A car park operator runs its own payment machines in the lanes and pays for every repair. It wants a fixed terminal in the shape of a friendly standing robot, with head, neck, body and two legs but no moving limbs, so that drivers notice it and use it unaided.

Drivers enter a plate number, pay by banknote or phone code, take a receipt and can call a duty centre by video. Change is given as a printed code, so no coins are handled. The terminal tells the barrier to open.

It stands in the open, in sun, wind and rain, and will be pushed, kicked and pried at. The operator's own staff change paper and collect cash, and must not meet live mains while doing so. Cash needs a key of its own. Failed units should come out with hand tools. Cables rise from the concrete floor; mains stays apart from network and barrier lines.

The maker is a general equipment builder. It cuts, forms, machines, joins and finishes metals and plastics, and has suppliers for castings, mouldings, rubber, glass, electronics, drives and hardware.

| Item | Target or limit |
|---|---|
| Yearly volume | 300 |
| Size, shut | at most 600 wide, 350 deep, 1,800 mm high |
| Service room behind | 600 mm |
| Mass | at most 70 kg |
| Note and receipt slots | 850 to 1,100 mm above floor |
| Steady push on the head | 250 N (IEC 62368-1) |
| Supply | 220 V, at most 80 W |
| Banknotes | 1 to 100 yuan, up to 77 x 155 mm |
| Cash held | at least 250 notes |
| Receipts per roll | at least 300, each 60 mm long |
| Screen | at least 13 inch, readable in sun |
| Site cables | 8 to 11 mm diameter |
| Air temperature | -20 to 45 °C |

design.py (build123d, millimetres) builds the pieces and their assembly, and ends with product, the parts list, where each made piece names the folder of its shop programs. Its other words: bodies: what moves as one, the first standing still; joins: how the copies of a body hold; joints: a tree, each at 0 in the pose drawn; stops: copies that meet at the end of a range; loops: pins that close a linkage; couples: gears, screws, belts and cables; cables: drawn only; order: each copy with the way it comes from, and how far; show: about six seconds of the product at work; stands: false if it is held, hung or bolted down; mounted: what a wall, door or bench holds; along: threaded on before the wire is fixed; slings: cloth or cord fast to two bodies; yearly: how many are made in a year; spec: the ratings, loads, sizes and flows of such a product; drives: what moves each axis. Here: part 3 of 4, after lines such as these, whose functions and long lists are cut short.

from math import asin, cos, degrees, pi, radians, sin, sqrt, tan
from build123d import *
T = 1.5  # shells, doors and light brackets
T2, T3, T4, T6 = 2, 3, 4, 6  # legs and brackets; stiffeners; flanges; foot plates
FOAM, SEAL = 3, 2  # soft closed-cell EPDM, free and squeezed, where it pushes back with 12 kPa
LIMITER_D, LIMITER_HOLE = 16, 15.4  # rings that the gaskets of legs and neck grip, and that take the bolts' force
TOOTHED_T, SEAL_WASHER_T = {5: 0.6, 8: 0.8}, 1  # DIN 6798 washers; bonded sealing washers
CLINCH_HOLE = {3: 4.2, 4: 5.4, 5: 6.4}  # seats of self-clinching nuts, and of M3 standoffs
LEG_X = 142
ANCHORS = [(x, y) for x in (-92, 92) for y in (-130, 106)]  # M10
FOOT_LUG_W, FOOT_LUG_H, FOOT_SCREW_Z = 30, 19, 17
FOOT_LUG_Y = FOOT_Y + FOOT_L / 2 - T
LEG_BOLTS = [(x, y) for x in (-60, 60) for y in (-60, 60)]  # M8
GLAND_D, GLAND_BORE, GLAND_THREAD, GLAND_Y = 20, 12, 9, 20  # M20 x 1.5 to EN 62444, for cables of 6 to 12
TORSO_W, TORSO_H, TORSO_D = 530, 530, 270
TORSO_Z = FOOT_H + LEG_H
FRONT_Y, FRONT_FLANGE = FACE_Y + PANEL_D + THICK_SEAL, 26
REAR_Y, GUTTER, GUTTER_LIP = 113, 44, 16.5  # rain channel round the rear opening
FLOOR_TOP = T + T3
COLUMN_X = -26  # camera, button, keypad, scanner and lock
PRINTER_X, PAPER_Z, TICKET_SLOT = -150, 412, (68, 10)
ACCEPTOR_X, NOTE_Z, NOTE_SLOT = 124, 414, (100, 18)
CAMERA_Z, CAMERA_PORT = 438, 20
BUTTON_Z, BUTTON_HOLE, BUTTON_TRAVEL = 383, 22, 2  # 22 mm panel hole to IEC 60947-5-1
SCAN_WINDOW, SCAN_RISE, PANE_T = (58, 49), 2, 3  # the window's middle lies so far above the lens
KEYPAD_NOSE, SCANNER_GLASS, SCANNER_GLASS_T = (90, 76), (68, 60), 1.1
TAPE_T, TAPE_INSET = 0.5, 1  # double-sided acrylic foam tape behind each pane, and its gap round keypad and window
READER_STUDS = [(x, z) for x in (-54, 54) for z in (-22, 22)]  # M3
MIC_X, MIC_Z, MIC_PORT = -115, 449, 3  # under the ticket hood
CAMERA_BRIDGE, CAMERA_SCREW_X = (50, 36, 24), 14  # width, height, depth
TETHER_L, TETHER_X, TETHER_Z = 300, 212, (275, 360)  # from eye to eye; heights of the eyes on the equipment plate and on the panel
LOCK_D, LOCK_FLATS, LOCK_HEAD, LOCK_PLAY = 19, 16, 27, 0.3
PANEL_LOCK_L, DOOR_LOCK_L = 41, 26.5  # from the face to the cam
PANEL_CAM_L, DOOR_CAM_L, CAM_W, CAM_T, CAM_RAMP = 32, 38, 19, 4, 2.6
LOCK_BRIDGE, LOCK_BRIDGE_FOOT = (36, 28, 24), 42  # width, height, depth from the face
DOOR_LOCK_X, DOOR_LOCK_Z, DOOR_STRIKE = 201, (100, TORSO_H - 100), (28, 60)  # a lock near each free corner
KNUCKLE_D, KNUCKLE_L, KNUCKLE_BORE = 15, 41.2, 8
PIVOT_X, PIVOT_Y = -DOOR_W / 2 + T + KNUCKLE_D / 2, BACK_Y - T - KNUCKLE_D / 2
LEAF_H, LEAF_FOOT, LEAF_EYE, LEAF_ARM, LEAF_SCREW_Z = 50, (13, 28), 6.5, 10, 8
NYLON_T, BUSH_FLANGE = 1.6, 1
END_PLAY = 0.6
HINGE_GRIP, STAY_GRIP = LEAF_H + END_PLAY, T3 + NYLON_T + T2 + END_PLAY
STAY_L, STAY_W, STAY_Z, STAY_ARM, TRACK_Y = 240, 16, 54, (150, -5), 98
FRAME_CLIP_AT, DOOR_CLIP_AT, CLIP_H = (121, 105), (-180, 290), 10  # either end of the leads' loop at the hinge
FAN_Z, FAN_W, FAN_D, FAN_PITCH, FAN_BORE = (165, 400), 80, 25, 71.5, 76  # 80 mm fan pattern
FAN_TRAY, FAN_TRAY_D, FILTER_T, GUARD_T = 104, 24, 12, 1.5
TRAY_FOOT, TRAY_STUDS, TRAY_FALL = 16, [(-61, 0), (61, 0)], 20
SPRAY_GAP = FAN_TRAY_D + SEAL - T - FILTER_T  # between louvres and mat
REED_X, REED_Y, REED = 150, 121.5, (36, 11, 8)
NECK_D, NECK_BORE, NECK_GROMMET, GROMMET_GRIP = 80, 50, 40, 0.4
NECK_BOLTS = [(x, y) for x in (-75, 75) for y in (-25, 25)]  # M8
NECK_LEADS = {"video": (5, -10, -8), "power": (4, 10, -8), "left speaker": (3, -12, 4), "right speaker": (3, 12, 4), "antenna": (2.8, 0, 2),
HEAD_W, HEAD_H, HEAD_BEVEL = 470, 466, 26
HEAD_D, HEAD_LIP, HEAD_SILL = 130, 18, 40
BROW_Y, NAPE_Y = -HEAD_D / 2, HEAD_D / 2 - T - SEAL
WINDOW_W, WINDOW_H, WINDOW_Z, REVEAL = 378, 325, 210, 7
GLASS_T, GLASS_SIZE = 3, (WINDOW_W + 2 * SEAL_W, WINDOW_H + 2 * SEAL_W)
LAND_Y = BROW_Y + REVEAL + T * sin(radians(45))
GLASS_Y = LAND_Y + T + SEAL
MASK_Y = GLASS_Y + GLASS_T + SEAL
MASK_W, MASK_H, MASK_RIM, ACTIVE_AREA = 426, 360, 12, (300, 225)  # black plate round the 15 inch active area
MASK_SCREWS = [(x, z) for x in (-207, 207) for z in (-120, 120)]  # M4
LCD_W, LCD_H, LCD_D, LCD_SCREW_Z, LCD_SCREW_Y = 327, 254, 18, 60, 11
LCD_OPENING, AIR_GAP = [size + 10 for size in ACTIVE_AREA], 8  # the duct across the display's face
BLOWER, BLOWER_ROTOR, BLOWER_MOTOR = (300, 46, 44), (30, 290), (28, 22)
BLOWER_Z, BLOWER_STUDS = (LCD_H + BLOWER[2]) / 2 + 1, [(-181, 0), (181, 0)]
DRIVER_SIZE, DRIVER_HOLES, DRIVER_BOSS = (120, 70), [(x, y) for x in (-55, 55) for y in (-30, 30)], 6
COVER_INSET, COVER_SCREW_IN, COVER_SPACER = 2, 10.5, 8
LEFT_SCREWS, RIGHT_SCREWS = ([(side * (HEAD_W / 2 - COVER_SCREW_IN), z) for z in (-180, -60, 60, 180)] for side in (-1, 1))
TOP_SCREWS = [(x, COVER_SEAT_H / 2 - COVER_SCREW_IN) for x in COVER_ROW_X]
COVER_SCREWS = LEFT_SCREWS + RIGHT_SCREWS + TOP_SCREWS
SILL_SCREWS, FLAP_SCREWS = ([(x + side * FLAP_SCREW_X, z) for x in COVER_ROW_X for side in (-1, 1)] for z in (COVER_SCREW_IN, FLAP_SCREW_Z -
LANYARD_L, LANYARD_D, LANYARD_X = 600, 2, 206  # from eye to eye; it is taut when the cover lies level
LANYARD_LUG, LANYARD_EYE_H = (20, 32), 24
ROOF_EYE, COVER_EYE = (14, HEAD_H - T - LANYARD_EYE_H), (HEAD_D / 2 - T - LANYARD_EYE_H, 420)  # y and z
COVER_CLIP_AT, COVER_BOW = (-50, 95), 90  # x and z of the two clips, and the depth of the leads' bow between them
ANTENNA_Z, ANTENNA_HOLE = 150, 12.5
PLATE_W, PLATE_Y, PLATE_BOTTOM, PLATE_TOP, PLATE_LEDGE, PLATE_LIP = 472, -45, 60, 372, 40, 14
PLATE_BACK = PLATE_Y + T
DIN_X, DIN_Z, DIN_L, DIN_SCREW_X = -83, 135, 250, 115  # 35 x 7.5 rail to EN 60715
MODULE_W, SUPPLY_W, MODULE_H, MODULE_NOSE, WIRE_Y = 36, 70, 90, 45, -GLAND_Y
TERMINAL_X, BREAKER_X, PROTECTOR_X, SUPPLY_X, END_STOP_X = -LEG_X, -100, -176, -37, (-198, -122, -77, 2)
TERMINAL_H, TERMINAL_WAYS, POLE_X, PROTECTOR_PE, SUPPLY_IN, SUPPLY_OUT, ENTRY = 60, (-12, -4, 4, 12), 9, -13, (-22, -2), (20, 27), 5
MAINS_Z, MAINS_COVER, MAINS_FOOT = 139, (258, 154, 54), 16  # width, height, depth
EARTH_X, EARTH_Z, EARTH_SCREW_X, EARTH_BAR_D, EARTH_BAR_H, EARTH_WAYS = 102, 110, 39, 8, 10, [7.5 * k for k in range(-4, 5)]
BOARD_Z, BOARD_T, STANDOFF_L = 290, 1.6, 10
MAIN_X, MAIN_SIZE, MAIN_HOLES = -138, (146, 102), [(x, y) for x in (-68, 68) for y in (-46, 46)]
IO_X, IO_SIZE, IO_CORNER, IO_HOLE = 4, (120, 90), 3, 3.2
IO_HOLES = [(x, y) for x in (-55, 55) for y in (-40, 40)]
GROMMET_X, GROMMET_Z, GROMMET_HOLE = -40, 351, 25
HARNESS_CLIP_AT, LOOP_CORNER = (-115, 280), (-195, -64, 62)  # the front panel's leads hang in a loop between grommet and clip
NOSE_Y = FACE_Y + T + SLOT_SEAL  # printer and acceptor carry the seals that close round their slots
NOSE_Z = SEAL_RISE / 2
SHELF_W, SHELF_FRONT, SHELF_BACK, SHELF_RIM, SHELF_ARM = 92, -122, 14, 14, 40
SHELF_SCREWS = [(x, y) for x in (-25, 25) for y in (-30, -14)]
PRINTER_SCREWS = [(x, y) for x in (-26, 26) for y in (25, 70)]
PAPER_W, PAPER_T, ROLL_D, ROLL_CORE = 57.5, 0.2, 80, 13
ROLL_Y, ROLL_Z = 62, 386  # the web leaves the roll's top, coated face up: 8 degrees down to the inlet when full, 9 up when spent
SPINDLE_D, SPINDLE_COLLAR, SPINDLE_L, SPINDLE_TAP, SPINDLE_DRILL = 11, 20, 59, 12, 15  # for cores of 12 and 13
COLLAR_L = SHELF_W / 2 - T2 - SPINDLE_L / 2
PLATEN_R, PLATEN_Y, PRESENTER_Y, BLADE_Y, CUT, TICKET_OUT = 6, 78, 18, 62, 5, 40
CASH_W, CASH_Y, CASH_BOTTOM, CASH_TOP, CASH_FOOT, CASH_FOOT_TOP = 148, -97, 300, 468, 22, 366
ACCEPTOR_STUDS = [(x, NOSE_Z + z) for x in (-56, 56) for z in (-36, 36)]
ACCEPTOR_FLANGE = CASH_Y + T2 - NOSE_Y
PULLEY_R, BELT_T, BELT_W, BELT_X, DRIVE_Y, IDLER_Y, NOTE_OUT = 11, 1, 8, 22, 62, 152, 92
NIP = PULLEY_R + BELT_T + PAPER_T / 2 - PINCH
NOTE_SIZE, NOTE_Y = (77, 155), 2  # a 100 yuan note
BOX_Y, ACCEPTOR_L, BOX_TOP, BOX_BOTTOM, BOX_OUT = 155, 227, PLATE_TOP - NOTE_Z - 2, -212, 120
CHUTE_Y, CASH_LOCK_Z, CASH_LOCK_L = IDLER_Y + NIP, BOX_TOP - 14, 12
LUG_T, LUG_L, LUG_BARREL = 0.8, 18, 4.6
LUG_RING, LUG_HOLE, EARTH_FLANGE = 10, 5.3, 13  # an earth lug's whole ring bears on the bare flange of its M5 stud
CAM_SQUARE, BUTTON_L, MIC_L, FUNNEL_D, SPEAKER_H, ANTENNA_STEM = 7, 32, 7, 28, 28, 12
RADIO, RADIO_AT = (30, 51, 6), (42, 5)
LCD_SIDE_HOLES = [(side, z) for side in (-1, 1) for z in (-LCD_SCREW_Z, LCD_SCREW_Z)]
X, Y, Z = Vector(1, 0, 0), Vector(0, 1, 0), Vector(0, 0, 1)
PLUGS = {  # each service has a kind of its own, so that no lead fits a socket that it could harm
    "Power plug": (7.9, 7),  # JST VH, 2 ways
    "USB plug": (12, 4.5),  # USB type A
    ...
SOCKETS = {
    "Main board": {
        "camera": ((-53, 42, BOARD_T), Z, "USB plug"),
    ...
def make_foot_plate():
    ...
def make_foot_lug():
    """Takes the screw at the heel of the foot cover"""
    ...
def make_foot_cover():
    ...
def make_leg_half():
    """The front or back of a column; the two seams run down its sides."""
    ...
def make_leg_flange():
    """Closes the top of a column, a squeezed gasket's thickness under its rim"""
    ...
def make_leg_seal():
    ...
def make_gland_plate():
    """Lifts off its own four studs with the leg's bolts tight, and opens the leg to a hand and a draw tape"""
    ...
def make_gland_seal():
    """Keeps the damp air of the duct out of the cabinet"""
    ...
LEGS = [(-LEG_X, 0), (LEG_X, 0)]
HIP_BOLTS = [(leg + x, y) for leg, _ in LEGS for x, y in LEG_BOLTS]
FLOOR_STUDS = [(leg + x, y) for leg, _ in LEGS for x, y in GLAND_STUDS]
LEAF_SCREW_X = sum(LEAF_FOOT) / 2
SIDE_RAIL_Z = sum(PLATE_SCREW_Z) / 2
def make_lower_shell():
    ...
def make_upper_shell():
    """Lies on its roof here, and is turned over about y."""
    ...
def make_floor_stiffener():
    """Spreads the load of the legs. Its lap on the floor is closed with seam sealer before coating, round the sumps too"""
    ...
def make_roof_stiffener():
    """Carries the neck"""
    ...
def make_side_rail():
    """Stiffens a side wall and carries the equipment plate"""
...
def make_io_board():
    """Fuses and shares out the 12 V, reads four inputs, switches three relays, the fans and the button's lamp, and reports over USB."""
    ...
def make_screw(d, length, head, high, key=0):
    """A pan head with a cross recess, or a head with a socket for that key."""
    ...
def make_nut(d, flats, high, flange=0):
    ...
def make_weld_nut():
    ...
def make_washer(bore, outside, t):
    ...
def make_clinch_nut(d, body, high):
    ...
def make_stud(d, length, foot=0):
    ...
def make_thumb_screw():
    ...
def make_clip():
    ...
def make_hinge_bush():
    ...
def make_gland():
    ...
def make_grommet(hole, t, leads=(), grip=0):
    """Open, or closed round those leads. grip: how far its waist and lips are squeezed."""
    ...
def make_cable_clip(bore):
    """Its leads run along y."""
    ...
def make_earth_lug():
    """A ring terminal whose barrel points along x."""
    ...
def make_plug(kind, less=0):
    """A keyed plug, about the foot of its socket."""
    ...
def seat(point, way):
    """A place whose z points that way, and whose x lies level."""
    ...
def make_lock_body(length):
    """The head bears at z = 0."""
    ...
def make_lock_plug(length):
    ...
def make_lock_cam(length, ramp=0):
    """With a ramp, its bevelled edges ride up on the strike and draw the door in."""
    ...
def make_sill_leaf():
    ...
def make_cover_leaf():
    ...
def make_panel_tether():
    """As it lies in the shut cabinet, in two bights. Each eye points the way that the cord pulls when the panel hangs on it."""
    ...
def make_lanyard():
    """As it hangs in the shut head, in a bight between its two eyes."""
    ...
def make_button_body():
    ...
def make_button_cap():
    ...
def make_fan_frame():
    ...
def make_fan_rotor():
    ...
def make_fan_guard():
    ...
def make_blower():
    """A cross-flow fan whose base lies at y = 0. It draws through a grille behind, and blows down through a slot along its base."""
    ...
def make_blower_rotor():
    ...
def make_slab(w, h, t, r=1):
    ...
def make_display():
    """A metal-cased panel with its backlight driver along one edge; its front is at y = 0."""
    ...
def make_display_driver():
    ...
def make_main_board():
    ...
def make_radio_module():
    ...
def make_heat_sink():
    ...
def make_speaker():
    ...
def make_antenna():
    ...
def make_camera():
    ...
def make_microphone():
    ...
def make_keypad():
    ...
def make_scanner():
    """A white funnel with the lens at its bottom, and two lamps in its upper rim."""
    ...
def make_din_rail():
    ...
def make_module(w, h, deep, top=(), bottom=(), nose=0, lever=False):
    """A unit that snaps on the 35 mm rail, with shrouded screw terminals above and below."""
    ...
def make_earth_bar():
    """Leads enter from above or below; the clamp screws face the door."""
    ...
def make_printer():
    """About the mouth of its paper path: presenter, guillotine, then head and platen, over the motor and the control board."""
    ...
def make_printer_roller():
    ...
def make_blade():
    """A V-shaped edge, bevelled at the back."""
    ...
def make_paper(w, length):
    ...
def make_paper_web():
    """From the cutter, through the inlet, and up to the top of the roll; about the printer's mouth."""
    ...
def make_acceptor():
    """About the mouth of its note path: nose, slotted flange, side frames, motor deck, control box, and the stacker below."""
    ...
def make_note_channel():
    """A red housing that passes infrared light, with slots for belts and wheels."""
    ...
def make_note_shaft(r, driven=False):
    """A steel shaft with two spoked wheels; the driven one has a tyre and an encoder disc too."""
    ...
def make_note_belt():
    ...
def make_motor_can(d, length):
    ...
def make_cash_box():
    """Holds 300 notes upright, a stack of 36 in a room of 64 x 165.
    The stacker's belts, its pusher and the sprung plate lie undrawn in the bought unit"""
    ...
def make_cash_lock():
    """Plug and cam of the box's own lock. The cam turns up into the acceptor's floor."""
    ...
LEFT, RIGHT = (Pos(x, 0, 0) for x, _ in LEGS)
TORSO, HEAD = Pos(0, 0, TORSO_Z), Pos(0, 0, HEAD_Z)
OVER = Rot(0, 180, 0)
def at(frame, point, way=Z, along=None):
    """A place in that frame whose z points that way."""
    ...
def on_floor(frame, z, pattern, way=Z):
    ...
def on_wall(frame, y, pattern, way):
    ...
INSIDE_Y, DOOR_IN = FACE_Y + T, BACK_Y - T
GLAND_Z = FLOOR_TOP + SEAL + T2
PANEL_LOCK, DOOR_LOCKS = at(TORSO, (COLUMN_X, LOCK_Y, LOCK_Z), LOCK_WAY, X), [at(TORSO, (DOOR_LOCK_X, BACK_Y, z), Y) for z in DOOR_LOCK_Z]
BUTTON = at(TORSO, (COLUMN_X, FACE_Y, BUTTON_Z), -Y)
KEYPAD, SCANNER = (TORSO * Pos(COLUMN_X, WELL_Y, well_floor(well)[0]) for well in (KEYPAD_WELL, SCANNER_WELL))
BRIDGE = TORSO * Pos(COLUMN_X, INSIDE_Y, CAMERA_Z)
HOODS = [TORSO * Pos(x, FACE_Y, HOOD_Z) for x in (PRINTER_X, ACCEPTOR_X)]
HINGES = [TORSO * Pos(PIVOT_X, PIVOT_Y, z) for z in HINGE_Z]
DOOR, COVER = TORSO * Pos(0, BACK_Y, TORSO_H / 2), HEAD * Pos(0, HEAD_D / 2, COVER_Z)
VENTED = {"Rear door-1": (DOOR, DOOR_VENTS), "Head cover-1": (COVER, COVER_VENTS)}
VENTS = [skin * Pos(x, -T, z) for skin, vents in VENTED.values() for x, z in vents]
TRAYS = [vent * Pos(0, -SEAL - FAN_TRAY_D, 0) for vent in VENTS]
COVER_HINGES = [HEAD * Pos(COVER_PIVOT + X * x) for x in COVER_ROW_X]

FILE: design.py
LANYARD_LUGS = [  # two under the roof, outside their lanyards, and two on the cover, inside them
    *[at(HEAD, (side * (LANYARD_X + LANYARD_D / 2), ROOF_EYE[0], HEAD_H - T), -Z, side * Y) for side in (-1, 1)],
    *[at(HEAD, (side * (LANYARD_X - LANYARD_D / 2), HEAD_D / 2 - T, COVER_EYE[1]), -Y, side * Z) for side in (-1, 1)],
]
PANEL_LUGS = {f"Lanyard lug-{k}": at(TORSO, (side * (TETHER_X + LANYARD_D / 2 + T2), INSIDE_Y, TETHER_Z[1]), Y, -side * Z) for k, side in ((5, -1), (6, 1))}  # each tether lies over its lug's foot
FAN_SEATS = [at(tray, (0, 0, 0), -Y) for tray in TRAYS]
FANS = [place if k % 2 else place * Pos(0, 0, FAN_D) * OVER for k, place in enumerate(FAN_SEATS)]  # air leaves past the struts: the first of each pair blows in, the second out
STAY_PINS = [TORSO * Pos(end) for end in (STAY_DOOR, STAY_SHUT)]
STAY_TOP = NYLON_T + T3  # the stay runs over its track and under the door's stiffener
STIFFENER_Z = STAY_TOP + NYLON_T + END_PLAY / 2
STAY_HEADS = [STAY_PINS[0] * Pos(0, 0, STIFFENER_Z + T2) * Rot(0, 0, 90), STAY_PINS[1] * Pos(0, 0, STAY_TOP) * Rot(0, 0, 180)]
CABLE_CLIPS = [at(TORSO, (GUTTER - TORSO_W / 2, *FRAME_CLIP_AT), X), at(TORSO, (DOOR_CLIP_AT[0], DOOR_IN, DOOR_CLIP_AT[1]), -Y)]
HARNESS_CLIP = at(TORSO, (HARNESS_CLIP_AT[0], INSIDE_Y, HARNESS_CLIP_AT[1]), Y)
PANEL_SWITCH = at(TORSO, (PRINTER_X, SHELF_FRONT + 1 + REED[1] / 2, PLATE_TOP), -Z)
SEATS = {  # of the gaskets on their flanges, each with its bolts
    **{f"Leg flange-{k}": (leg * Pos(0, 0, TORSO_Z - SEAL), LEG_BOLTS) for k, leg in ((1, LEFT), (2, RIGHT))},
    "Neck flange-1": (at(TORSO, (0, 0, TORSO_H + SEAL), -Z), NECK_BOLTS),
    "Neck flange-2": (HEAD * Pos(0, 0, -SEAL), NECK_BOLTS),
}
LEG_TOPS, NECK_ENDS = ([place for host, (place, _) in SEATS.items() if host.startswith(part)] for part in ("Leg", "Neck"))
MASK = HEAD * Pos(0, MASK_Y, WINDOW_Z)
DISPLAY, BLOWER_SEAT = MASK * Pos(0, T + AIR_GAP, 0), MASK * Pos(0, T, BLOWER_Z)
COVER_CLIPS = [at(HEAD, (COVER_CLIP_AT[0], y, COVER_CLIP_AT[1]), way, Z) for y, way in ((DISPLAY.position.Y + LCD_D, Y), (HEAD_D / 2 - T, -Y))]
PRINTER, ACCEPTOR = TORSO * Pos(PRINTER_X, NOSE_Y, PAPER_Z), TORSO * Pos(ACCEPTOR_X, NOSE_Y, NOTE_Z)
SHELF, CASH = TORSO * Pos(PRINTER_X, 0, PLATE_TOP), TORSO * Pos(ACCEPTOR_X, CASH_Y, 0)

SPINDLE = at(TORSO, (PRINTER_X - SHELF_W / 2 + T2, ROLL_Y, ROLL_Z), X)
CASH_LOCK = at(ACCEPTOR, (0, ACCEPTOR_L, CASH_LOCK_Z), Y)
MAIN_BOARD, IO_BOARD = (at(TORSO, (x, PLATE_Y + STANDOFF_L, BOARD_Z), Y, -X) for x in (MAIN_X, IO_X))
UNITS = {
    "Main board": MAIN_BOARD,
    "Radio module": MAIN_BOARD * Pos(*RADIO_AT, BOARD_T),
    "Display driver": at(DISPLAY, (0, LCD_D + DRIVER_BOSS, 0), Y, -X),
    "Display": DISPLAY,
    "Printer": PRINTER,
    "Acceptor": ACCEPTOR,
    "Camera": BRIDGE * Pos(0, CAMERA_BRIDGE[2], 0),
    "Keypad": KEYPAD,
    "Scanner": SCANNER,
    "Button body": BUTTON,
    "Microphone": at(TORSO, (MIC_X, INSIDE_Y, MIC_Z), Y),
}
EARTH_POINTS = {  # each stud's lug points along the place's x
    "Lower shell-1": at(TORSO, (TORSO_W / 2 - T, 30, 70), -X, -Y),
    "Front panel-1": at(TORSO, (-190, INSIDE_Y, 335), Y, -Z),
    "Rear door-1": at(TORSO, (-170, DOOR_IN, 360), -Y, -Z),
    "Head stiffener-1": at(HEAD, (-118, 38, T + T2), Z, X),
    "Head cover-1": at(COVER, (-20, -T, -60), -Y, -Z),
    **{f"Gland plate-{k}": at(TORSO, (side * (LEG_X - 28), 44, GLAND_Z), Z, -side * X) for k, side in ((1, -1), (2, 1))},
}


def on_rail(x):
    return TORSO * Pos(x, PLATE_BACK, DIN_Z)


def raised(places, by):
    return [place * Pos(0, 0, by) for place in places]


ANCHOR_SEATS = on_floor(LEFT, T6, ANCHORS) + on_floor(RIGHT, T6, ANCHORS)
BOLT_SEATS = {"hips": on_floor(TORSO, FLOOR_TOP, HIP_BOLTS), "roof": on_floor(TORSO, TORSO_H - FLOOR_TOP, NECK_BOLTS, -Z), "head": on_floor(HEAD, T + T2, NECK_BOLTS)}
GLANDS = {f"Gland plate-{k}": on_floor(TORSO, GLAND_Z, [(x, -GLAND_Y), (x, GLAND_Y)]) for k, x in ((1, -LEG_X), (2, LEG_X))}
LEAF_SCREWS = [(LEAF_SCREW_X, z) for z in (-LEAF_SCREW_Z, LEAF_SCREW_Z)]
CAMERA_SCREWS = [(-CAMERA_SCREW_X, 0), (CAMERA_SCREW_X, 0)]
LOCKS = {"panel": (PANEL_LOCK, PANEL_LOCK_L), "lower": (DOOR_LOCKS[0], DOOR_LOCK_L), "upper": (DOOR_LOCKS[1], DOOR_LOCK_L)}
TURNING_SEATS = {"spindle": [SPINDLE * Pos(0, 0, -T2) * OVER], **{host: [lock * Pos(0, 0, -length - CAM_T) * OVER] for host, (lock, length) in LOCKS.items()}}
NAPE_SEATS = {"cover": on_wall(COVER, 0, COVER_SCREWS, Y), "flaps": on_wall(COVER, T2, FLAP_SCREWS, Y), "sill": on_wall(HEAD, NAPE_Y + T2, SILL_SCREWS, Y)}
WET_SEATS = {"hinges": [place for hinge in HINGES for place in on_wall(hinge, REAR_Y - T - PIVOT_Y, LEAF_SCREWS, -Y)], **NAPE_SEATS}

# Fasteners and plugs: for each kind, its places on each host. A place's z is the way that it comes from.
SITES = {
    "Weld nut": {host: on_floor(place, -T4, bolts, -Z) for host, (place, bolts) in SEATS.items()},
    "Limiter": {host: on_floor(place, 0, bolts) for host, (place, bolts) in SEATS.items()},
    "Anchor stud": {"feet": raised(ANCHOR_SEATS, -T6)},
    "Anchor washer": {"feet": ANCHOR_SEATS},
    "Anchor nut": {"feet": raised(ANCHOR_SEATS, 2)},
    "Toothed washer M8": BOLT_SEATS,
    "Toothed washer M5": TURNING_SEATS,
    "Sealing washer": WET_SEATS,
    "Cover spacer": {
        "cover": on_wall(COVER, -T, COVER_SCREWS, -Y),
        "glands": on_floor(TORSO, FLOOR_TOP, FLOOR_STUDS),
        **{f"Fan tray-{k}": on_wall(vent, 0, TRAY_STUDS, -Y) for k, vent in enumerate(VENTS, 1)},
    },
    "Bolt M8x20": {host: raised(places, TOOTHED_T[8]) for host, places in BOLT_SEATS.items()},
    "Gland": GLANDS,
    "Gland nut": {host: [place * Pos(0, 0, -T2) * OVER for place in places] for host, places in GLANDS.items()},
    "Clinch nut M3": {"Camera bridge-1": on_wall(BRIDGE, CAMERA_BRIDGE[2] - T, CAMERA_SCREWS, -Y)},
    "Clinch nut M4": {
        **{f"Foot lug-{k}": on_wall(leg, FOOT_LUG_Y - T2, [(0, FOOT_SCREW_Z)], -Y) for k, leg in ((1, LEFT), (2, RIGHT))},
        "Head floor-1": on_wall(COVER, NAPE_Y - T - HEAD_D / 2, RIGHT_SCREWS, -Y) + on_wall(HEAD, NAPE_Y - T, SILL_SCREWS, -Y),
        "Head roof-1": on_wall(COVER, NAPE_Y - T - HEAD_D / 2, LEFT_SCREWS + TOP_SCREWS, -Y),
        "Head cover-1": on_wall(COVER, -T, FLAP_SCREWS, -Y),
        **{f"Lanyard lug-{k}": on_wall(lug, T2, [(0, LANYARD_EYE_H)], Y) for k, lug in enumerate(LANYARD_LUGS, 1)},
        **{name: on_wall(lug, 0, [(0, LANYARD_EYE_H)], -Y) for name, lug in PANEL_LUGS.items()},
        **{f"Mask rail-{k}": on_wall(MASK, -T2, [p for p in MASK_SCREWS if p[0] * side > 0], -Y) for k, side in ((1, -1), (2, 1))},
        **{f"Hinge leaf-{k}": on_wall(hinge, REAR_Y + T3 - PIVOT_Y, LEAF_SCREWS, Y) for k, hinge in enumerate(HINGES, 1)},
        **{f"Fan tray-{k}": on_wall(tray, T, FAN_SCREWS, Y) for k, tray in enumerate(TRAYS, 1)},
        "Equipment plate-1": on_wall(TORSO, PLATE_Y, DIN_SCREWS + EARTH_SCREWS + MAINS_NUTS, -Y) + on_wall(TORSO, PLATE_BACK, BRACKET_SCREWS + TETHER_SCREWS, Y) + on_floor(SHELF, -T, SHELF_SCREWS, -Z),
    },
    "Clinch nut M5": {f"Side rail-{k}": on_wall(TORSO, PLATE_BACK + T2, [p for p in PLATE_SCREWS if p[0] * side > 0], Y) for k, side in ((1, -1), (2, 1))},
    "Standoff M3x10": {"Equipment plate-1": on_wall(TORSO, PLATE_Y, BOARD_POSTS, Y)},
    "Stud M3x10": {"Head stiffener-1": on_floor(HEAD, T, SPEAKER_STUDS), "Keypad well-1": on_wall(KEYPAD, -T, READER_STUDS, Y), "Scanner well-1": on_wall(SCANNER, -T, READER_STUDS, Y)},
    "Nut M3": {"speakers": on_floor(HEAD, T + T2 + 2, SPEAKER_STUDS), "readers": on_wall(KEYPAD, 2, READER_STUDS, Y) + on_wall(SCANNER, 2, READER_STUDS, Y)},
    "Stud M4x12": {
        "Screen mask-1": on_wall(MASK, 0, LCD_STUDS, Y) + on_wall(BLOWER_SEAT, -T, BLOWER_STUDS, Y),
        "Cash bracket-1": on_wall(CASH * Pos(0, 0, NOTE_Z), 0, ACCEPTOR_STUDS, Y),
        **{host: on_wall(skin, 0, tray_studs(vents), -Y) for host, (skin, vents) in VENTED.items()},
    },
    "Stud M4x15": {"Floor stiffener-1": on_floor(TORSO, T, FLOOR_STUDS)},
    "Earth stud": {host: [place] for host, place in EARTH_POINTS.items()},
    "Earth lug": {host: raised([place], LUG_T) for host, place in EARTH_POINTS.items()},
    "Flange nut M4": {
        "display": on_wall(MASK, 2 * T, LCD_STUDS, Y),
        "acceptor": on_wall(ACCEPTOR, ACCEPTOR_FLANGE + 4, ACCEPTOR_STUDS, Y),
        "blower": on_wall(BLOWER_SEAT, T, BLOWER_STUDS, Y),
        "glands": on_floor(TORSO, GLAND_Z, FLOOR_STUDS),
        **{f"Fan tray-{k}": on_wall(tray, FAN_TRAY_D - T, TRAY_STUDS, -Y) for k, tray in enumerate(TRAYS, 1)},
    },
    "Flange nut M5": {host: raised([place], 2 * LUG_T) for host, place in EARTH_POINTS.items()},
    "Screw M3x6": {
        "display": [at(DISPLAY, (side * (LCD_W / 2 + T), LCD_SCREW_Y, z), side * X) for side, z in LCD_SIDE_HOLES],
        "driver": on_floor(UNITS["Display driver"], BOARD_T, DRIVER_HOLES),
        "boards": on_floor(MAIN_BOARD, BOARD_T, MAIN_HOLES) + on_floor(IO_BOARD, BOARD_T, IO_HOLES),
        "printer": on_floor(SHELF * Pos(0, NOSE_Y, 0), 0, PRINTER_SCREWS, -Z),
    },
    "Screw M3x12": {"camera": on_wall(UNITS["Camera"], 8, CAMERA_SCREWS, Y)},
    "Screw M4x8": {
        "mask": on_wall(MASK, T, MASK_SCREWS, Y),
        "hinges": raised(WET_SEATS["hinges"], SEAL_WASHER_T),
        "rail": on_wall(TORSO, PLATE_BACK + 1, DIN_SCREWS, Y),
        "mains": on_wall(TORSO, PLATE_BACK + T, MAINS_NUTS, Y),
        "shelf": on_floor(SHELF, T2, SHELF_SCREWS),
        "bracket": on_wall(TORSO, PLATE_Y - T2, BRACKET_SCREWS, -Y),
        **{f"Lanyard lug-{k}": on_wall(lug, -LANYARD_D, [(0, LANYARD_EYE_H)], -Y) for k, lug in enumerate(LANYARD_LUGS, 1)},
        **{name: on_wall(lug, T2 + LANYARD_D, [(0, LANYARD_EYE_H)], Y) for name, lug in PANEL_LUGS.items()},
        "tethers": on_wall(TORSO, PLATE_Y - LANYARD_D, TETHER_SCREWS, -Y),
    },
    "Screw M4x12": {"earth bar": on_wall(TORSO, PLATE_BACK + EARTH_BAR_D, EARTH_SCREWS, Y)},
    "Screw M4x30": {f"Fan tray-{k}": on_floor(fan, FAN_D + GUARD_T, FAN_SCREWS) for k, fan in enumerate(FAN_SEATS, 1)},
    "Screw M5x10": {"plate": on_wall(TORSO, PLATE_Y, PLATE_SCREWS, -Y), **{host: raised(places, TOOTHED_T[5]) for host, places in TURNING_SEATS.items()}},
    "Security screw": {"heels": [at(leg, (0, FOOT_LUG_Y + T, FOOT_SCREW_Z), Y) for leg in (LEFT, RIGHT)], **{host: raised(places, SEAL_WASHER_T) for host, places in NAPE_SEATS.items()}},
    "Lock nut": {host: [lock * Pos(0, 0, -LOCK_BRIDGE[2] if host == "panel" else -T) * OVER] for host, (lock, _) in LOCKS.items()},
    "Hinge bush": {f"Hinge knuckle-{k}": [at(hinge, (0, 0, side * KNUCKLE_L / 2), side * Z) for side in (-1, 1)] for k, hinge in enumerate(HINGES, 1)},
    **{kind: {f"{unit}-1": [UNITS[unit] * seat(point, way) for point, way, its in ports.values() if its == kind] for unit, ports in SOCKETS.items()} for kind in PLUGS},
}


def all_of(kind, piece):
    return [place * piece for places in SITES[kind].values() for place in places]


def fitted(kind, *hosts):
    """Name, host and place of each copy of that kind on those hosts, or on all."""
    every = [(host, place) for host, places in SITES[kind].items() for place in places]
    return [(f"{kind}-{k}", host, place) for k, (host, place) in enumerate(every, 1) if host in hosts or not hosts]


def named(kind, *hosts):
    return [name for name, _, _ in fitted(kind, *hosts)]


def copies(piece, *numbers):
    return [f"{piece}-{k}" for k in numbers or (1,)]


if __name__ == "__main__":
    leg_half, note_wheels, printer_roller = make_leg_half(), make_note_shaft(PULLEY_R + BELT_T), make_printer_roller()
    assembly = Compound(
        children=[
            *[leg * make_foot_plate() for leg in (LEFT, RIGHT)],  # Foot plate
            *[leg * Pos(0, FOOT_LUG_Y, T6) * Rot(0, 0, 180) * make_foot_lug() for leg in (LEFT, RIGHT)],  # Foot lug
            *[leg * make_foot_cover() for leg in (LEFT, RIGHT)],  # Foot cover
            *[leg * Location((0, 0, T6), (0, 0, turn)) * leg_half for leg in (LEFT, RIGHT) for turn in (0, 180)],  # Leg half
            *[top * Pos(0, 0, -T4) * make_leg_flange() for top in LEG_TOPS],  # Leg flange
            *[top * make_leg_seal() for top in LEG_TOPS],  # Leg seal
            *[place * make_gland_seal() for place in on_floor(TORSO, FLOOR_TOP, LEGS)],  # Gland seal
            *[place * make_gland_plate() for place in on_floor(TORSO, FLOOR_TOP + SEAL, LEGS)],  # Gland plate
            TORSO * make_lower_shell(),  # Lower shell-1
            TORSO * Pos(0, 0, TORSO_H) * OVER * make_upper_shell(),  # Upper shell-1
            TORSO * Pos(0, 0, T) * make_floor_stiffener(),  # Floor stiffener-1
            TORSO * Pos(0, 0, TORSO_H - T) * OVER * make_roof_stiffener(),  # Roof stiffener-1
            *[at(TORSO, (side * (TORSO_W / 2 - T), PLATE_BACK, SIDE_RAIL_Z), Y, -side * Z) * make_side_rail() for side in (-1, 1)],  # Side rail
            TORSO * Pos(COLUMN_X, 0, 0) * make_panel_keeper(),  # Panel keeper-1
            *[at(TORSO, (TORSO_W / 2 - GUTTER + 4 + DOOR_STRIKE[0] / 2, REAR_Y - T, z), -Y) * make_door_strike() for z in DOOR_LOCK_Z],  # Door strike
            at(TORSO, ((STAY_SHUT.X + STAY_OPEN.X) / 2, REAR_Y - T, STAY_Z), -Z, X) * make_stay_track(),  # Stay track-1
            at(TORSO, (0, FRONT_Y, TORSO_H / 2), -Y) * make_panel_seal(),  # Panel seal-1
            at(PRINTER, (0, 0, NOSE_Z), -Y) * make_ticket_seal(),  # Ticket seal-1
            at(ACCEPTOR, (0, 0, NOSE_Z), -Y) * make_note_seal(),  # Note seal-1
            TORSO * make_front_panel(),  # Front panel-1
            PANEL_LOCK * make_lock_bridge(),  # Lock bridge-1
            HARNESS_CLIP * make_cable_clip(12),  # Harness clip-1
            *[hood * make_hood() for hood in HOODS],  # Hood
            *[hood * make_hood_cheek() for hood in HOODS],  # Hood cheek
            KEYPAD * make_keypad_well(),  # Keypad well-1
            SCANNER * make_scanner_well(),  # Scanner well-1
            at(KEYPAD, (0, -T, 0), -Y) * make_keypad_tape(),  # Keypad tape-1
            at(SCANNER, (0, -T, 0), -Y) * make_scanner_tape(),  # Scanner tape-1
            at(KEYPAD, (0, -T - TAPE_T, 0), -Y) * make_keypad_pane(),  # Keypad pane-1
            at(SCANNER, (0, -T - TAPE_T, 0), -Y) * make_scanner_pane(),  # Scanner pane-1
            at(SCANNER, (0, -T, SCAN_RISE), Y) * make_slab(*SCANNER_GLASS, SCANNER_GLASS_T),  # Scanner glass-1
            KEYPAD * make_keypad(),  # Keypad-1
            SCANNER * make_scanner(),  # Scanner-1
            at(SCANNER, (0, FUNNEL_D, 0), -Y) * make_stud(8, 3),  # Scanner lens-1
            BRIDGE * make_camera_bridge(),  # Camera bridge-1
            at(BRIDGE, (0, 0, 0), Y) * make_stud(CAMERA_PORT + 10, 2),  # Camera glass-1
            UNITS["Camera"] * make_camera(),  # Camera-1
            UNITS["Microphone"] * make_microphone(),  # Microphone-1
            BUTTON * make_button_body(),  # Button body-1
            BUTTON * make_washer(15.1, 20, 2),  # Button ring-1
            BUTTON * make_button_cap(),  # Button cap-1
            BUTTON * Pos(0, 0, -T) * OVER * make_nut(BUTTON_HOLE, 25, 3),  # Button nut-1
            PANEL_LOCK * make_lock_body(PANEL_LOCK_L),  # Panel lock-1
            PANEL_LOCK * make_lock_plug(PANEL_LOCK_L),  # Panel lock plug-1
            *[lock * make_lock_body(DOOR_LOCK_L) for lock in DOOR_LOCKS],  # Door lock
            *[lock * make_lock_plug(DOOR_LOCK_L) for lock in DOOR_LOCKS],  # Door lock plug
            PANEL_LOCK * Pos(0, 0, -PANEL_LOCK_L) * Rot(0, 0, 90) * make_lock_cam(PANEL_CAM_L),  # Panel cam-1
            *[lock * Pos(0, 0, -DOOR_LOCK_L) * make_lock_cam(DOOR_CAM_L, CAM_RAMP) for lock in DOOR_LOCKS],  # Door cam
            DOOR * make_rear_door(),  # Rear door-1
            at(TORSO, (0, DOOR_IN, TORSO_H / 2), -Y) * make_door_seal(),  # Door seal-1
            *[hinge * make_hinge_leaf() for hinge in HINGES],  # Hinge leaf
            *[hinge * Pos(0, 0, -KNUCKLE_L / 2) * make_hinge_knuckle() for hinge in HINGES],  # Hinge knuckle
            *[hinge * Pos(0, 0, LEAF_H / 2) * make_hinge_pin() for hinge in HINGES],  # Hinge pin
            *[hinge * Pos(0, 0, LEAF_H / 2 - HINGE_GRIP - 0.8) * Rot(0, 0, 90) * make_clip() for hinge in HINGES],  # Clip
            at(TORSO, (0, DOOR_IN, STAY_Z + STIFFENER_Z), Z, -X) * make_door_stiffener(),  # Door stiffener-1
            at(TORSO, STAY_DOOR + Z * NYLON_T, Z, STAY_SHUT - STAY_DOOR) * make_stay(),  # Stay-1
            *[head * make_stay_pin() for head in STAY_HEADS],  # Stay pin
            *[pin * Pos(0, 0, z) * make_washer(6.4, 12, NYLON_T) for pin, z in zip(STAY_PINS, (STAY_TOP, 0))],  # Stay washer
            *[head * Pos(0, 0, -STAY_GRIP - 0.8) * make_clip() for head in STAY_HEADS],  # Clip
            *[place * make_cable_clip(8.5) for place in CABLE_CLIPS + COVER_CLIPS],  # Cable clip
            *[vent * Pos(0, -SPRAY_GAP, 0) * make_mat_frame() for vent in VENTS],  # Mat frame
            *[at(vent, (0, 0, 0), -Y) * make_tray_seal() for vent in VENTS],  # Tray seal
            *[tray * make_fan_tray() for tray in TRAYS],  # Fan tray
            *[at(tray, (0, T, 0), Y) * make_slab(FAN_TRAY - 2 * T, FAN_TRAY - 2 * T, FILTER_T) for tray in TRAYS],  # Filter mat
            *[fan * make_fan_frame() for fan in FANS],  # Fan frame
            *[fan * Pos(0, 0, 13) * make_fan_rotor() for fan in FANS],  # Fan rotor
            *[fan * Pos(0, 0, FAN_D) * make_fan_guard() for fan in FAN_SEATS],  # Fan guard
            at(TORSO, (REED_X, REED_Y, TORSO_H - GUTTER), -Z) * make_slab(*REED),  # Door switch-1
            at(TORSO, (REED_X, DOOR_IN - REED[1] / 2, TORSO_H - GUTTER - REED[2] - 3), -Z) * make_slab(*REED),  # Door magnet-1
            PANEL_SWITCH * make_slab(*REED),  # Door switch-2
            at(TORSO, (PRINTER_X, INSIDE_Y, PLATE_TOP - REED[1] / 2), Y) * make_slab(*REED),  # Door magnet-2
            *[TORSO * Location((0, 0, TORSO_H), (0, 0, turn)) * make_neck_half() for turn in (0, 180)],  # Neck half
            *[end * Pos(0, 0, -T4) * make_neck_flange() for end in NECK_ENDS],  # Neck flange
            *[end * make_neck_seal() for end in NECK_ENDS],  # Neck seal
            TORSO * Pos(0, 0, TORSO_H - FLOOR_TOP) * make_grommet(NECK_GROMMET, T3),  # Roof grommet-1
            HEAD * make_grommet(NECK_GROMMET, T + T2, NECK_LEADS.values(), GROMMET_GRIP),  # Head grommet-1
            HEAD * make_head_bezel(),  # Head bezel-1
            *[at(HEAD, (side * OPENING_W / 2, BROW_Y, WINDOW_Z), Y + side * X, -side * Z) * make_window_jamb() for side in (-1, 1)],  # Window jamb
            at(HEAD, (0, LAND_Y, WINDOW_Z), Y) * make_glass_land(),  # Glass land-1
            HEAD * make_head_floor(),  # Head floor-1
            HEAD * Pos(0, 0, HEAD_H) * OVER * make_head_roof(),  # Head roof-1
            HEAD * Pos(0, 0, T) * make_head_stiffener(),  # Head stiffener-1
            *[at(MASK, (side * (HEAD_W / 2 - T), -T2, 0), Y, -side * Z) * make_mask_rail() for side in (-1, 1)],  # Mask rail
            *[at(HEAD, (0, y, WINDOW_Z), Y) * make_glass_seal() for y in (GLASS_Y - FOAM, GLASS_Y + GLASS_T)],  # Glass seal
            at(HEAD, (0, GLASS_Y, WINDOW_Z), Y) * make_slab(*GLASS_SIZE, GLASS_T, 3),  # Screen glass-1
            at(MASK, (0, T, 0), -Y) * make_screen_mask(),  # Screen mask-1
            DISPLAY * make_display(),  # Display-1
            at(DISPLAY, (0, 0, 0), Y) * make_slab(ACTIVE_AREA[0] + 6, ACTIVE_AREA[1] + 6, 3),  # Display face-1
            *[at(DISPLAY, (side * LCD_W / 2, -AIR_GAP, 0), Y, side * Z) * make_display_bracket() for side in (-1, 1)],  # Display bracket
            UNITS["Display driver"] * make_display_driver(),  # Display driver-1
            BLOWER_SEAT * make_blower(),  # Blower-1
            BLOWER_SEAT * Pos(0, BLOWER[1] / 2, 0) * make_blower_rotor(),  # Blower rotor-1
            *[place * make_speaker() for place in on_floor(HEAD, T + T2, SPEAKERS)],  # Speaker
            at(COVER, (0, -T, 0), -Y) * make_cover_seal(),  # Cover seal-1
            COVER * make_head_cover(),  # Head cover-1
            *[hinge * make_sill_leaf() for hinge in COVER_HINGES],  # Sill leaf
            *[hinge * make_cover_leaf() for hinge in COVER_HINGES],  # Cover leaf
            *[place * make_lanyard_lug() for place in (*LANYARD_LUGS, *PANEL_LUGS.values())],  # Lanyard lug

            *[HEAD * Pos(side * LANYARD_X, 0, 0) * make_lanyard() for side in (-1, 1)],  # Lanyard
            *[TORSO * Pos(side * TETHER_X, 0, 0) * make_panel_tether() for side in (-1, 1)],  # Panel tether
            at(COVER, (0, 0, ANTENNA_Z), Y) * make_antenna(),  # Antenna-1
            at(COVER, (0, -T, ANTENNA_Z), -Y) * make_nut(12, 15, 4),  # Antenna nut-1
            TORSO * Pos(0, PLATE_Y, 0) * make_equipment_plate(),  # Equipment plate-1
            at(TORSO, (GROMMET_X, PLATE_Y, GROMMET_Z), Y) * make_grommet(GROMMET_HOLE, T),  # Grommet-1
            on_rail(DIN_X) * make_din_rail(),  # DIN rail-1
            on_rail(TERMINAL_X) * make_module(32, TERMINAL_H, 45, TERMINAL_WAYS, TERMINAL_WAYS),  # Mains terminals-1
            on_rail(BREAKER_X) * make_module(MODULE_W, MODULE_H, 50, (-POLE_X, POLE_X), (-POLE_X, POLE_X), 72, True),  # Breaker-1
            on_rail(PROTECTOR_X) * make_module(MODULE_W, MODULE_H, 50, (-POLE_X, POLE_X), (PROTECTOR_PE,), 70),  # Surge protector-1
            on_rail(SUPPLY_X) * make_module(SUPPLY_W, MODULE_H, 46, SUPPLY_OUT, SUPPLY_IN, 58),  # Power supply-1
            *[on_rail(x) * make_module(8, 46, 34) for x in END_STOP_X],  # End stop
            TORSO * Pos(DIN_X, PLATE_BACK, MAINS_Z) * make_mains_cover(),  # Mains cover-1
            TORSO * Pos(EARTH_X, PLATE_BACK, EARTH_Z) * make_earth_bar(),  # Earth bar-1
            MAIN_BOARD * make_main_board(),  # Main board-1
            MAIN_BOARD * Pos(-10, 5, BOARD_T) * make_heat_sink(),  # Heat sink-1
            UNITS["Radio module"] * make_radio_module(),  # Radio module-1
            IO_BOARD * make_io_board(),  # IO board-1
            SHELF * make_printer_shelf(),  # Printer shelf-1
            PRINTER * make_printer(),  # Printer-1
            at(PRINTER, (-35, PLATEN_Y, -21), X) * make_motor_can(13, 30),  # Printer motor-1
            PRINTER * Pos(0, PLATEN_Y, -PLATEN_R - PAPER_T / 2) * printer_roller,  # Platen-1
            PRINTER * Pos(0, PRESENTER_Y, -PLATEN_R - PAPER_T / 2) * printer_roller,  # Presenter-1
            PRINTER * Pos(0, BLADE_Y, 0) * make_blade(),  # Cutter blade-1
            SPINDLE * make_paper_spindle(),  # Paper spindle-1
            SPINDLE * Pos(0, 0, COLLAR_L + (SPINDLE_L - PAPER_W) / 2) * make_washer(ROLL_CORE, ROLL_D, PAPER_W),  # Paper roll-1
            SPINDLE * Pos(0, 0, COLLAR_L + SPINDLE_L) * make_thumb_screw(),  # Thumb screw-1
            PRINTER * make_paper_web(),  # Paper web-1
            PRINTER * Pos(0, 1, 0) * make_paper(PAPER_W, BLADE_Y - 2),  # Ticket-1
            CASH * make_cash_bracket(),  # Cash bracket-1
            ACCEPTOR * make_acceptor(),  # Acceptor-1
            ACCEPTOR * make_note_channel(),  # Note channel-1
            ACCEPTOR * Pos(0, DRIVE_Y + 8, 30) * make_motor_can(28, 32),  # Acceptor motor-1
            ACCEPTOR * Pos(0, DRIVE_Y, NIP) * make_note_shaft(PULLEY_R, True),  # Drive shaft-1
            ACCEPTOR * Pos(0, IDLER_Y, NIP) * make_note_shaft(PULLEY_R),  # Idler shaft-1
            *[ACCEPTOR * Pos(0, y, -NIP) * note_wheels for y in (DRIVE_Y, IDLER_Y)],  # Pressure wheels
            *[ACCEPTOR * Pos(x, (DRIVE_Y + IDLER_Y) / 2, NIP) * make_note_belt() for x in (-BELT_X, BELT_X)],  # Note belt
            ACCEPTOR * make_cash_box(),  # Cash box-1
            CASH_LOCK * make_cash_lock(),  # Cash lock-1
            ACCEPTOR * Pos(0, NOTE_Y, 0) * make_paper(*NOTE_SIZE),  # Banknote-1
            *all_of("Weld nut", make_weld_nut()),  # Weld nut
            *all_of("Anchor stud", make_stud(10, 21)),  # Anchor stud
            *all_of("Anchor washer", make_washer(10.5, 20, 2)),  # Anchor washer
            *all_of("Anchor nut", make_nut(10, 16, 8.4)),  # Anchor nut
            *all_of("Limiter", make_washer(8.4, LIMITER_D, SEAL)),  # Limiter
            *all_of("Toothed washer M8", make_washer(8.4, 15, TOOTHED_T[8])),  # Toothed washer M8
            *all_of("Toothed washer M5", make_washer(5.3, 10, TOOTHED_T[5])),  # Toothed washer M5
            *all_of("Sealing washer", make_washer(4.3, 9, SEAL_WASHER_T)),  # Sealing washer
            *all_of("Cover spacer", make_washer(4.3, COVER_SPACER, SEAL)),  # Cover spacer
            *all_of("Bolt M8x20", make_screw(8, 20, 13, 8, 6)),  # Bolt M8x20
            *all_of("Gland", make_gland()),  # Gland
            *all_of("Gland nut", make_nut(GLAND_D, 26, 6)),  # Gland nut
            *all_of("Clinch nut M3", make_clinch_nut(3, 6.3, 1.5)),  # Clinch nut M3
            *all_of("Clinch nut M4", make_clinch_nut(4, 7.9, 2)),  # Clinch nut M4
            *all_of("Clinch nut M5", make_clinch_nut(5, 8.7, 2)),  # Clinch nut M5
            *all_of("Standoff M3x10", make_washer(3, CLINCH_HOLE[3], STANDOFF_L)),  # Standoff M3x10
            *all_of("Stud M3x10", make_stud(3, 10)),  # Stud M3x10
            *all_of("Nut M3", make_nut(3, 5.5, 2.4)),  # Nut M3
            *all_of("Stud M4x12", make_stud(4, 12)),  # Stud M4x12
            *all_of("Stud M4x15", make_stud(4, 15)),  # Stud M4x15
            *all_of("Earth stud", make_stud(5, 12, EARTH_FLANGE)),  # Earth stud
            *all_of("Earth lug", make_earth_lug()),  # Earth lug
            *all_of("Flange nut M4", make_nut(4, 7, 4.5, 10)),  # Flange nut M4
            *all_of("Flange nut M5", make_nut(5, 8, 5, 11.8)),  # Flange nut M5
            *all_of("Screw M3x6", make_screw(3, 6, 5.6, 2.4)),  # Screw M3x6
            *all_of("Screw M3x12", make_screw(3, 12, 5.6, 2.4)),  # Screw M3x12
            *all_of("Screw M4x8", make_screw(4, 8, 8, 3.1)),  # Screw M4x8
            *all_of("Screw M4x12", make_screw(4, 12, 8, 3.1)),  # Screw M4x12
            *all_of("Screw M4x30", make_screw(4, 30, 8, 3.1)),  # Screw M4x30
            *all_of("Screw M5x10", make_screw(5, 10, 9.5, 3.7)),  # Screw M5x10
            *all_of("Security screw", make_screw(4, 10, 7.6, 2.2, 2.5)),  # Security screw
            *all_of("Lock nut", make_nut(LOCK_D, 22, 4)),  # Lock nut
            *all_of("Hinge bush", make_hinge_bush()),  # Hinge bush
            *all_of("Power plug", make_plug("Power plug")),  # Power plug
            *all_of("USB plug", make_plug("USB plug")),  # USB plug
            *all_of("Mini USB plug", make_plug("Mini USB plug")),  # Mini USB plug
            *all_of("Serial plug", make_plug("Serial plug")),  # Serial plug
            *all_of("LVDS plug", make_plug("LVDS plug")),  # LVDS plug
            *all_of("Backlight plug", make_plug("Backlight plug")),  # Backlight plug
            *all_of("Button plug", make_plug("Button plug")),  # Button plug
            *all_of("Speaker plug", make_plug("Speaker plug")),  # Speaker plug
            *all_of("Microphone plug", make_plug("Microphone plug")),  # Microphone plug
            *all_of("Fan plug", make_plug("Fan plug")),  # Fan plug
            *all_of("Video plug", make_plug("Video plug")),  # Video plug
            *all_of("Network plug", make_plug("Network plug")),  # Network plug
            *all_of("Antenna plug", make_plug("Antenna plug")),  # Antenna plug
        ]
    )


# ======== The product
def made(material, finish, *names):
    return {name: {"folder": name.lower().replace(" ", "_"), "material": material, "finish": finish} for name in names}


def bought(what, material, finish, grams, *threads, **more):
    return {"bought": what, "material": material, "finish": finish, "grams": grams, **({"threads": list(threads)} if threads else {}), **more}


def thread(male, d, pitch, start, end):
    return {"male": male, "d": d, "pitch": pitch, "from": list(start), "to": list(end)}


def along_z(male, d, pitch, start, end):
    return thread(male, d, pitch, (0, 0, start), (0, 0, end))


PAINT, ZINC, STAINLESS, BLACK = "#d2d4db paint", "zinc steel", "stainless steel", "black plastic"
ACCEPTOR_UNIT = "banknote acceptor 12 V 15 W RS-232, 1 to 100 yuan, with gear motor, stacker and a 300 note cash box with its own key"
PRINTER_UNIT = "kiosk thermal printer 58 mm 12 V 24 W USB, with stepper motor, cutter and presenter"
DISPLAY_UNIT = "15 inch high-brightness LCD 1024 x 768, 12 V 18 W, -30 to 85 C, metal-cased"
MAIN_UNIT = "quad-core main board 12 V 12 W with 6 USB, RS-232, Ethernet, 2 x 5 W amplifier, heat sink and 4G Wi-Fi module"
SCANNER_UNIT, FAN_UNIT = "QR code scanner module 5 V 1.5 W USB", "brushless motor fan 80 x 25, 12 V 1.5 W, ball bearings"
BUTTON_UNIT = "vandal-proof push button 22 mm, momentary, spring return, with O-ring and 12 V ring lamp"
BLOWER_UNIT = "brushless motor cross-flow fan 30 x 290, 12 V 2.4 W, ball bearings"
D_STRIP = "self-adhesive hollow D strip 9 x 6 of soft EPDM sponge, slip-coated"
FLAP_UNIT = "stainless offset hinge 40 x 51 x 2, leaves 17 and 34, offset 3.5"
PANEL_LOCK_UNIT, DOOR_LOCK_UNIT = "quarter-turn cam lock 19 x 41, with its gasket", "quarter-turn cam lock 19 x 26.5, keyed alike, with its gasket"

PIECES = {
    **made("steel DC01", PAINT, "Foot lug", "Foot cover", "Leg half", "Lower shell", "Upper shell", "Side rail", "Stay track", "Door stiffener", "Rear door", "Mat frame"),
    **made("steel DC01", PAINT, "Front panel", "Lock bridge", "Hood", "Hood cheek", "Keypad well", "Scanner well", "Camera bridge"),
    **made("steel DC01", PAINT, "Neck half", "Head bezel", "Window jamb", "Glass land", "Head floor", "Head roof", "Head stiffener", "Mask rail", "Head cover", "Lanyard lug"),
    **made("mild steel S235", PAINT, "Foot plate", "Leg flange", "Floor stiffener", "Roof stiffener", "Door strike", "Panel keeper", "Hinge knuckle", "Neck flange"),
    **made("steel DC01", "black paint", "Screen mask"),
    **made("steel DC01", ZINC, "Gland plate"),
    **made("mild steel S235", ZINC, "Hinge leaf"),
    **made("aluminium 5052-H32", "aluminium", "Mains cover", "Fan tray"),
    **made("galvanised steel DX51D", ZINC, "Display bracket", "Equipment plate", "Printer shelf", "Cash bracket"),
    **made("stainless steel 304", STAINLESS, "Stay"),
    **made("stainless steel 303", STAINLESS, "Hinge pin", "Stay pin"),
    **made("foam", "black rubber", "Leg seal", "Neck seal", "Gland seal", "Tray seal", "Door seal", "Glass seal", "Cover seal", "Keypad tape", "Scanner tape"),
    **made("acrylic", BLACK, "Keypad pane", "Scanner pane"),
    **made("FR4", "green plastic", "IO board"),
    "Paper spindle": {**made("aluminium 6061-T6", "aluminium", "Paper spindle")["Paper spindle"], "threads": [along_z(False, 5, 0.8, 0, SPINDLE_TAP), along_z(False, 5, 0.8, COLLAR_L + SPINDLE_L, COLLAR_L + SPINDLE_L - SPINDLE_TAP)]},
    "Screen glass": bought("toughened glass 398 x 345 x 3", "glass", "#08080a plastic", 1030),
    "Panel seal": bought(f"{D_STRIP}, 2.1 m", "foam", "black rubber", 20),
    "Ticket seal": bought(f"{D_STRIP}, 0.27 m", "foam", "black rubber", 2.5),
    "Note seal": bought(f"{D_STRIP}, 0.35 m", "foam", "black rubber", 3),
    "Sill leaf": bought(FLAP_UNIT, "stainless steel", STAINLESS, 16),
    "Cover leaf": bought(FLAP_UNIT, "stainless steel", STAINLESS, 24),
    "Lanyard": bought("lanyard of braided polyester cord 2 x 600, 1 kN, with two crimped M4 eyes", "cord", BLACK, 5),
    "Panel tether": bought("lanyard of braided polyester cord 2 x 300, 1 kN, with two crimped M4 eyes", "cord", BLACK, 4),
    "Scanner glass": bought("strengthened glass 68 x 60 x 1.1", "glass", "clear", 11),
    "Camera glass": bought("glass disc 30 x 2", "glass", "#15161c plastic", 4),
    "Display": bought(DISPLAY_UNIT, "steel", ZINC, 1100, *[thread(False, 3, 0.5, (x, LCD_D + DRIVER_BOSS, z), (x, LCD_D - 1, z)) for x, z in DRIVER_HOLES], *[thread(False, 3, 0.5, (side * LCD_W / 2, LCD_SCREW_Y, z), (side * (LCD_W / 2 - 7), LCD_SCREW_Y, z)) for side, z in LCD_SIDE_HOLES]),
    "Display face": bought(DISPLAY_UNIT, "glass", BLACK, 300),
    "Display driver": bought("HDMI to LVDS driver board 12 V 2 W, with a temperature sensor that runs three cooling outputs and dims the backlight", "FR4", "green plastic", 60),
    "Speaker": bought("waterproof speaker 8 ohm 5 W, 60 mm", "steel", BLACK, 110),
    "Antenna": bought("4G and Wi-Fi puck antenna M12, with its gasket", "ABS", BLACK, 55, along_z(True, 12, 1, 0, -ANTENNA_STEM)),
    "Antenna nut": bought("panel nut M12x1", "brass", "chrome", 3, along_z(False, 12, 1, 0, 4)),
    "Keypad": bought("backlit touch keypad module 4 x 3, 5 V 0.5 W USB", "ABS", BLACK, 90),
    "Scanner": bought(SCANNER_UNIT, "ABS", "#eeeeff plastic", 130),
    "Scanner lens": bought(SCANNER_UNIT, "glass", BLACK, 0.4),
    "Camera": bought("intercom camera module 5 V 1 W USB", "ABS", BLACK, 25),
    "Microphone": bought("electret microphone in a rubber boot", "rubber", "black rubber", 2),
    "Button body": bought(BUTTON_UNIT, "stainless steel", STAINLESS, 30, along_z(True, BUTTON_HOLE, 1, -1, -16)),
    "Button ring": bought(BUTTON_UNIT, "PC", "#9a9cff plastic", 1),
    "Button cap": bought(BUTTON_UNIT, "stainless steel", STAINLESS, 6),
    "Button nut": bought("panel nut M22x1", "brass", "chrome", 4, along_z(False, BUTTON_HOLE, 1, 0, 3)),
    "Panel lock": bought(PANEL_LOCK_UNIT, "zinc", "chrome", 45, along_z(True, LOCK_D, 1, 0, 1 - PANEL_LOCK_L)),
    "Panel lock plug": bought(PANEL_LOCK_UNIT, "brass", "chrome", 40, along_z(False, 5, 0.8, 0.2 - PANEL_LOCK_L - CAM_T, 12 - PANEL_LOCK_L - CAM_T)),
    "Door lock": bought(DOOR_LOCK_UNIT, "zinc", "chrome", 30, along_z(True, LOCK_D, 1, 0, 1 - DOOR_LOCK_L)),
    "Door lock plug": bought(DOOR_LOCK_UNIT, "brass", "chrome", 25, along_z(False, 5, 0.8, 0.2 - DOOR_LOCK_L - CAM_T, 12 - DOOR_LOCK_L - CAM_T)),
    "Panel cam": bought("straight cam 32 x 19 x 4 with a square hole 7", "steel", ZINC, 21),
    "Door cam": bought("bevelled cam 38 x 19 x 4 with a square hole 7", "steel", ZINC, 21),
    "Lock nut": bought("panel nut M19x1", "steel", ZINC, 4, along_z(False, LOCK_D, 1, 0, 4)),
    "Hinge bush": bought("flanged plastic plain bearing 6 x 8 x 8", "acetal (POM)", "dark grey plastic", 0.4),
    "Filter mat": bought("filter mat G3, 101 x 101 x 12", "foam", "dark grey rubber", 3),
    "Fan frame": bought(FAN_UNIT, "PBT-GF30 V0", BLACK, 55),
    "Fan rotor": bought(FAN_UNIT, "PBT-GF30 V0", BLACK, 25),
    "Blower": bought(BLOWER_UNIT, "aluminium", "aluminium", 230),
    "Blower rotor": bought(BLOWER_UNIT, "aluminium", "aluminium", 40),
    "Fan guard": bought("wire fan guard 80", "steel", "chrome", 15),
    "Door switch": bought("self-adhesive reed door contact 12 V", "ABS", "white plastic", 6),
    "Door magnet": bought("self-adhesive magnet for a door contact", "ABS", "white plastic", 8),
    "Grommet": bought("cable grommet 25 x 19", "rubber", "black rubber", 2),
    "Roof grommet": bought("cable grommet 40 x 34 for 3 mm", "rubber", "black rubber", 4),
    "Head grommet": bought("split sealing grommet 40 for 3.5 mm, for seven leads", "rubber", "black rubber", 11),
    "Cable clip": bought("self-adhesive cable clip for 8 mm", "PA6", "white plastic", 1),
    "Harness clip": bought("self-adhesive cable clip for 12 mm", "PA6", "white plastic", 1),
    "DIN rail": bought("top-hat rail EN 60715 35 x 7.5 x 250", "steel", ZINC, 85),
    "Mains terminals": bought("rail terminal block PE PE N L 6 mm2, the PE ways bridged, finger-safe", "PA6 V0", "grey plastic", 65),
    "Breaker": bought("two-pole residual-current circuit breaker 230 V C6 30 mA (mains switch and fuse), finger-safe", "PA6 V0", "white plastic", 210),
    "Surge protector": bought("surge protector type 2, 275 V, with its own back-up fuse and thermal disconnector, finger-safe", "PA6 V0", "#d8762a plastic", 190),
    "Power supply": bought("enclosed rail power supply 230 V to 12 V 7.5 A 90 W, class II", "PC V0", "dark grey plastic", 270),
    "End stop": bought("rail end clamp", "PA6 V0", "grey plastic", 9),
    "Earth bar": bought("earth terminal bar, 9 ways", "brass", "brass", 50),
    "Main board": bought(MAIN_UNIT, "FR4", "green plastic", 130),
    "Heat sink": bought(MAIN_UNIT, "aluminium", "blackened steel", 25),
    "Radio module": bought(MAIN_UNIT, "steel", ZINC, 12),
    "Printer": bought(PRINTER_UNIT, "steel", "#dcdcd8 plastic", 420, *[thread(False, 3, 0.5, (x, y, PLATE_TOP + T2 - PAPER_Z), (x, y, PLATE_TOP + T2 - PAPER_Z + 7)) for x, y in PRINTER_SCREWS]),
    "Printer motor": bought(PRINTER_UNIT, "steel", ZINC, 30),
    "Platen": bought(PRINTER_UNIT, "steel", "black rubber", 15),
    "Presenter": bought(PRINTER_UNIT, "steel", "white plastic", 15),
    "Cutter blade": bought(PRINTER_UNIT, "stainless steel", STAINLESS, 5),
    "Thumb screw": bought("knurled thumb screw DIN 653 M5x10", "steel", ZINC, 11, along_z(True, 5, 0.8, 0, -10)),
    "Paper roll": bought("thermal paper roll 57.5 x 80, core 13", "paper", "white plastic", 230, prop=True),
    "Paper web": bought("thermal paper 57.5, drawn off the roll", "paper", "white plastic", 0.4, prop=True),
    "Ticket": bought("ticket of thermal paper 57.5 x 60", "paper", "white plastic", 0.2),
    "Banknote": bought("100 yuan note", "paper", "#d9657a plastic", 1),
    "Acceptor": bought(ACCEPTOR_UNIT, "ABS", BLACK, 750),
    "Note channel": bought(ACCEPTOR_UNIT, "PC", "#8c1414 plastic", 70),
    "Acceptor motor": bought(ACCEPTOR_UNIT, "steel", ZINC, 70),
    "Drive shaft": bought(ACCEPTOR_UNIT, "steel", "white plastic", 26),
    "Idler shaft": bought(ACCEPTOR_UNIT, "steel", "white plastic", 22),
    "Pressure wheels": bought(ACCEPTOR_UNIT, "steel", "white plastic", 23),
    "Note belt": bought(ACCEPTOR_UNIT, "rubber", "black rubber", 3),
    "Cash box": bought(ACCEPTOR_UNIT, "ABS", "grey plastic", 250),
    "Cash lock": bought(ACCEPTOR_UNIT, "steel", "chrome", 22),
    "Weld nut": bought("hexagon weld nut DIN 929 M8", "mild steel S235", PAINT, 6, along_z(False, 8, 1.25, 0, 6.5)),
    "Anchor stud": bought("floor anchor stud M10", "stainless steel", STAINLESS, 13, along_z(True, 10, 1.5, 0, 21)),  # its length in the concrete is left out
    "Earth stud": bought("large-flange earthing weld stud M5x12, flange 13", "mild steel S235", ZINC, 2.5, along_z(True, 5, 0.8, LUG_T, 12)),
    "Earth lug": bought("crimp ring terminal M5", "copper", "brass", 1),
    "Flange nut M4": bought("serrated flange nut DIN 6923 M4", "steel", ZINC, 1, along_z(False, 4, 0.7, 0, 4.5)),
    "Flange nut M5": bought("serrated flange nut DIN 6923 M5", "steel", ZINC, 1.8, along_z(False, 5, 0.8, 0, 5)),
    "Gland nut": bought("gland lock nut M20x1.5", "PA6", "grey plastic", 2, along_z(False, GLAND_D, 1.5, 0, 6)),
    "Gland": bought("cable gland M20x1.5, IP68, for 6 to 12 mm", "PA6", "grey plastic", 11, along_z(True, GLAND_D, 1.5, 0, -GLAND_THREAD)),
    "Power plug": bought("crimp plug JST VHR-2N, 2 ways, 3.96 mm pitch", "PA6 V0", "white plastic", 1),
    "USB plug": bought("USB type A plug", "PVC", BLACK, 3),
    "Mini USB plug": bought("USB mini-B plug", "PVC", BLACK, 1),
    "Serial plug": bought("D-sub plug, 9 ways", "PVC", "grey plastic", 6),
    "LVDS plug": bought("crimp plug Hirose DF14-20S, 20 ways, 1.25 mm pitch", "PA6 V0", "white plastic", 1),
    "Backlight plug": bought("crimp plug JST XHP-6, 6 ways, 2.5 mm pitch", "PA6 V0", "white plastic", 1),
    "Button plug": bought("crimp plug JST XHP-4, 4 ways, 2.5 mm pitch", "PA6 V0", "white plastic", 1),
    "Speaker plug": bought("crimp plug JST PHR-2, 2 ways, 2 mm pitch", "PA6 V0", "white plastic", 0.5),
    "Microphone plug": bought("crimp plug JST ZHR-2, 2 ways, 1.5 mm pitch", "PA6 V0", "white plastic", 0.3),
    "Fan plug": bought("crimp plug Molex KK 254, 3 ways, 2.54 mm pitch", "PA6 V0", "white plastic", 0.7),
    "Video plug": bought("HDMI plug", "PVC", BLACK, 4),
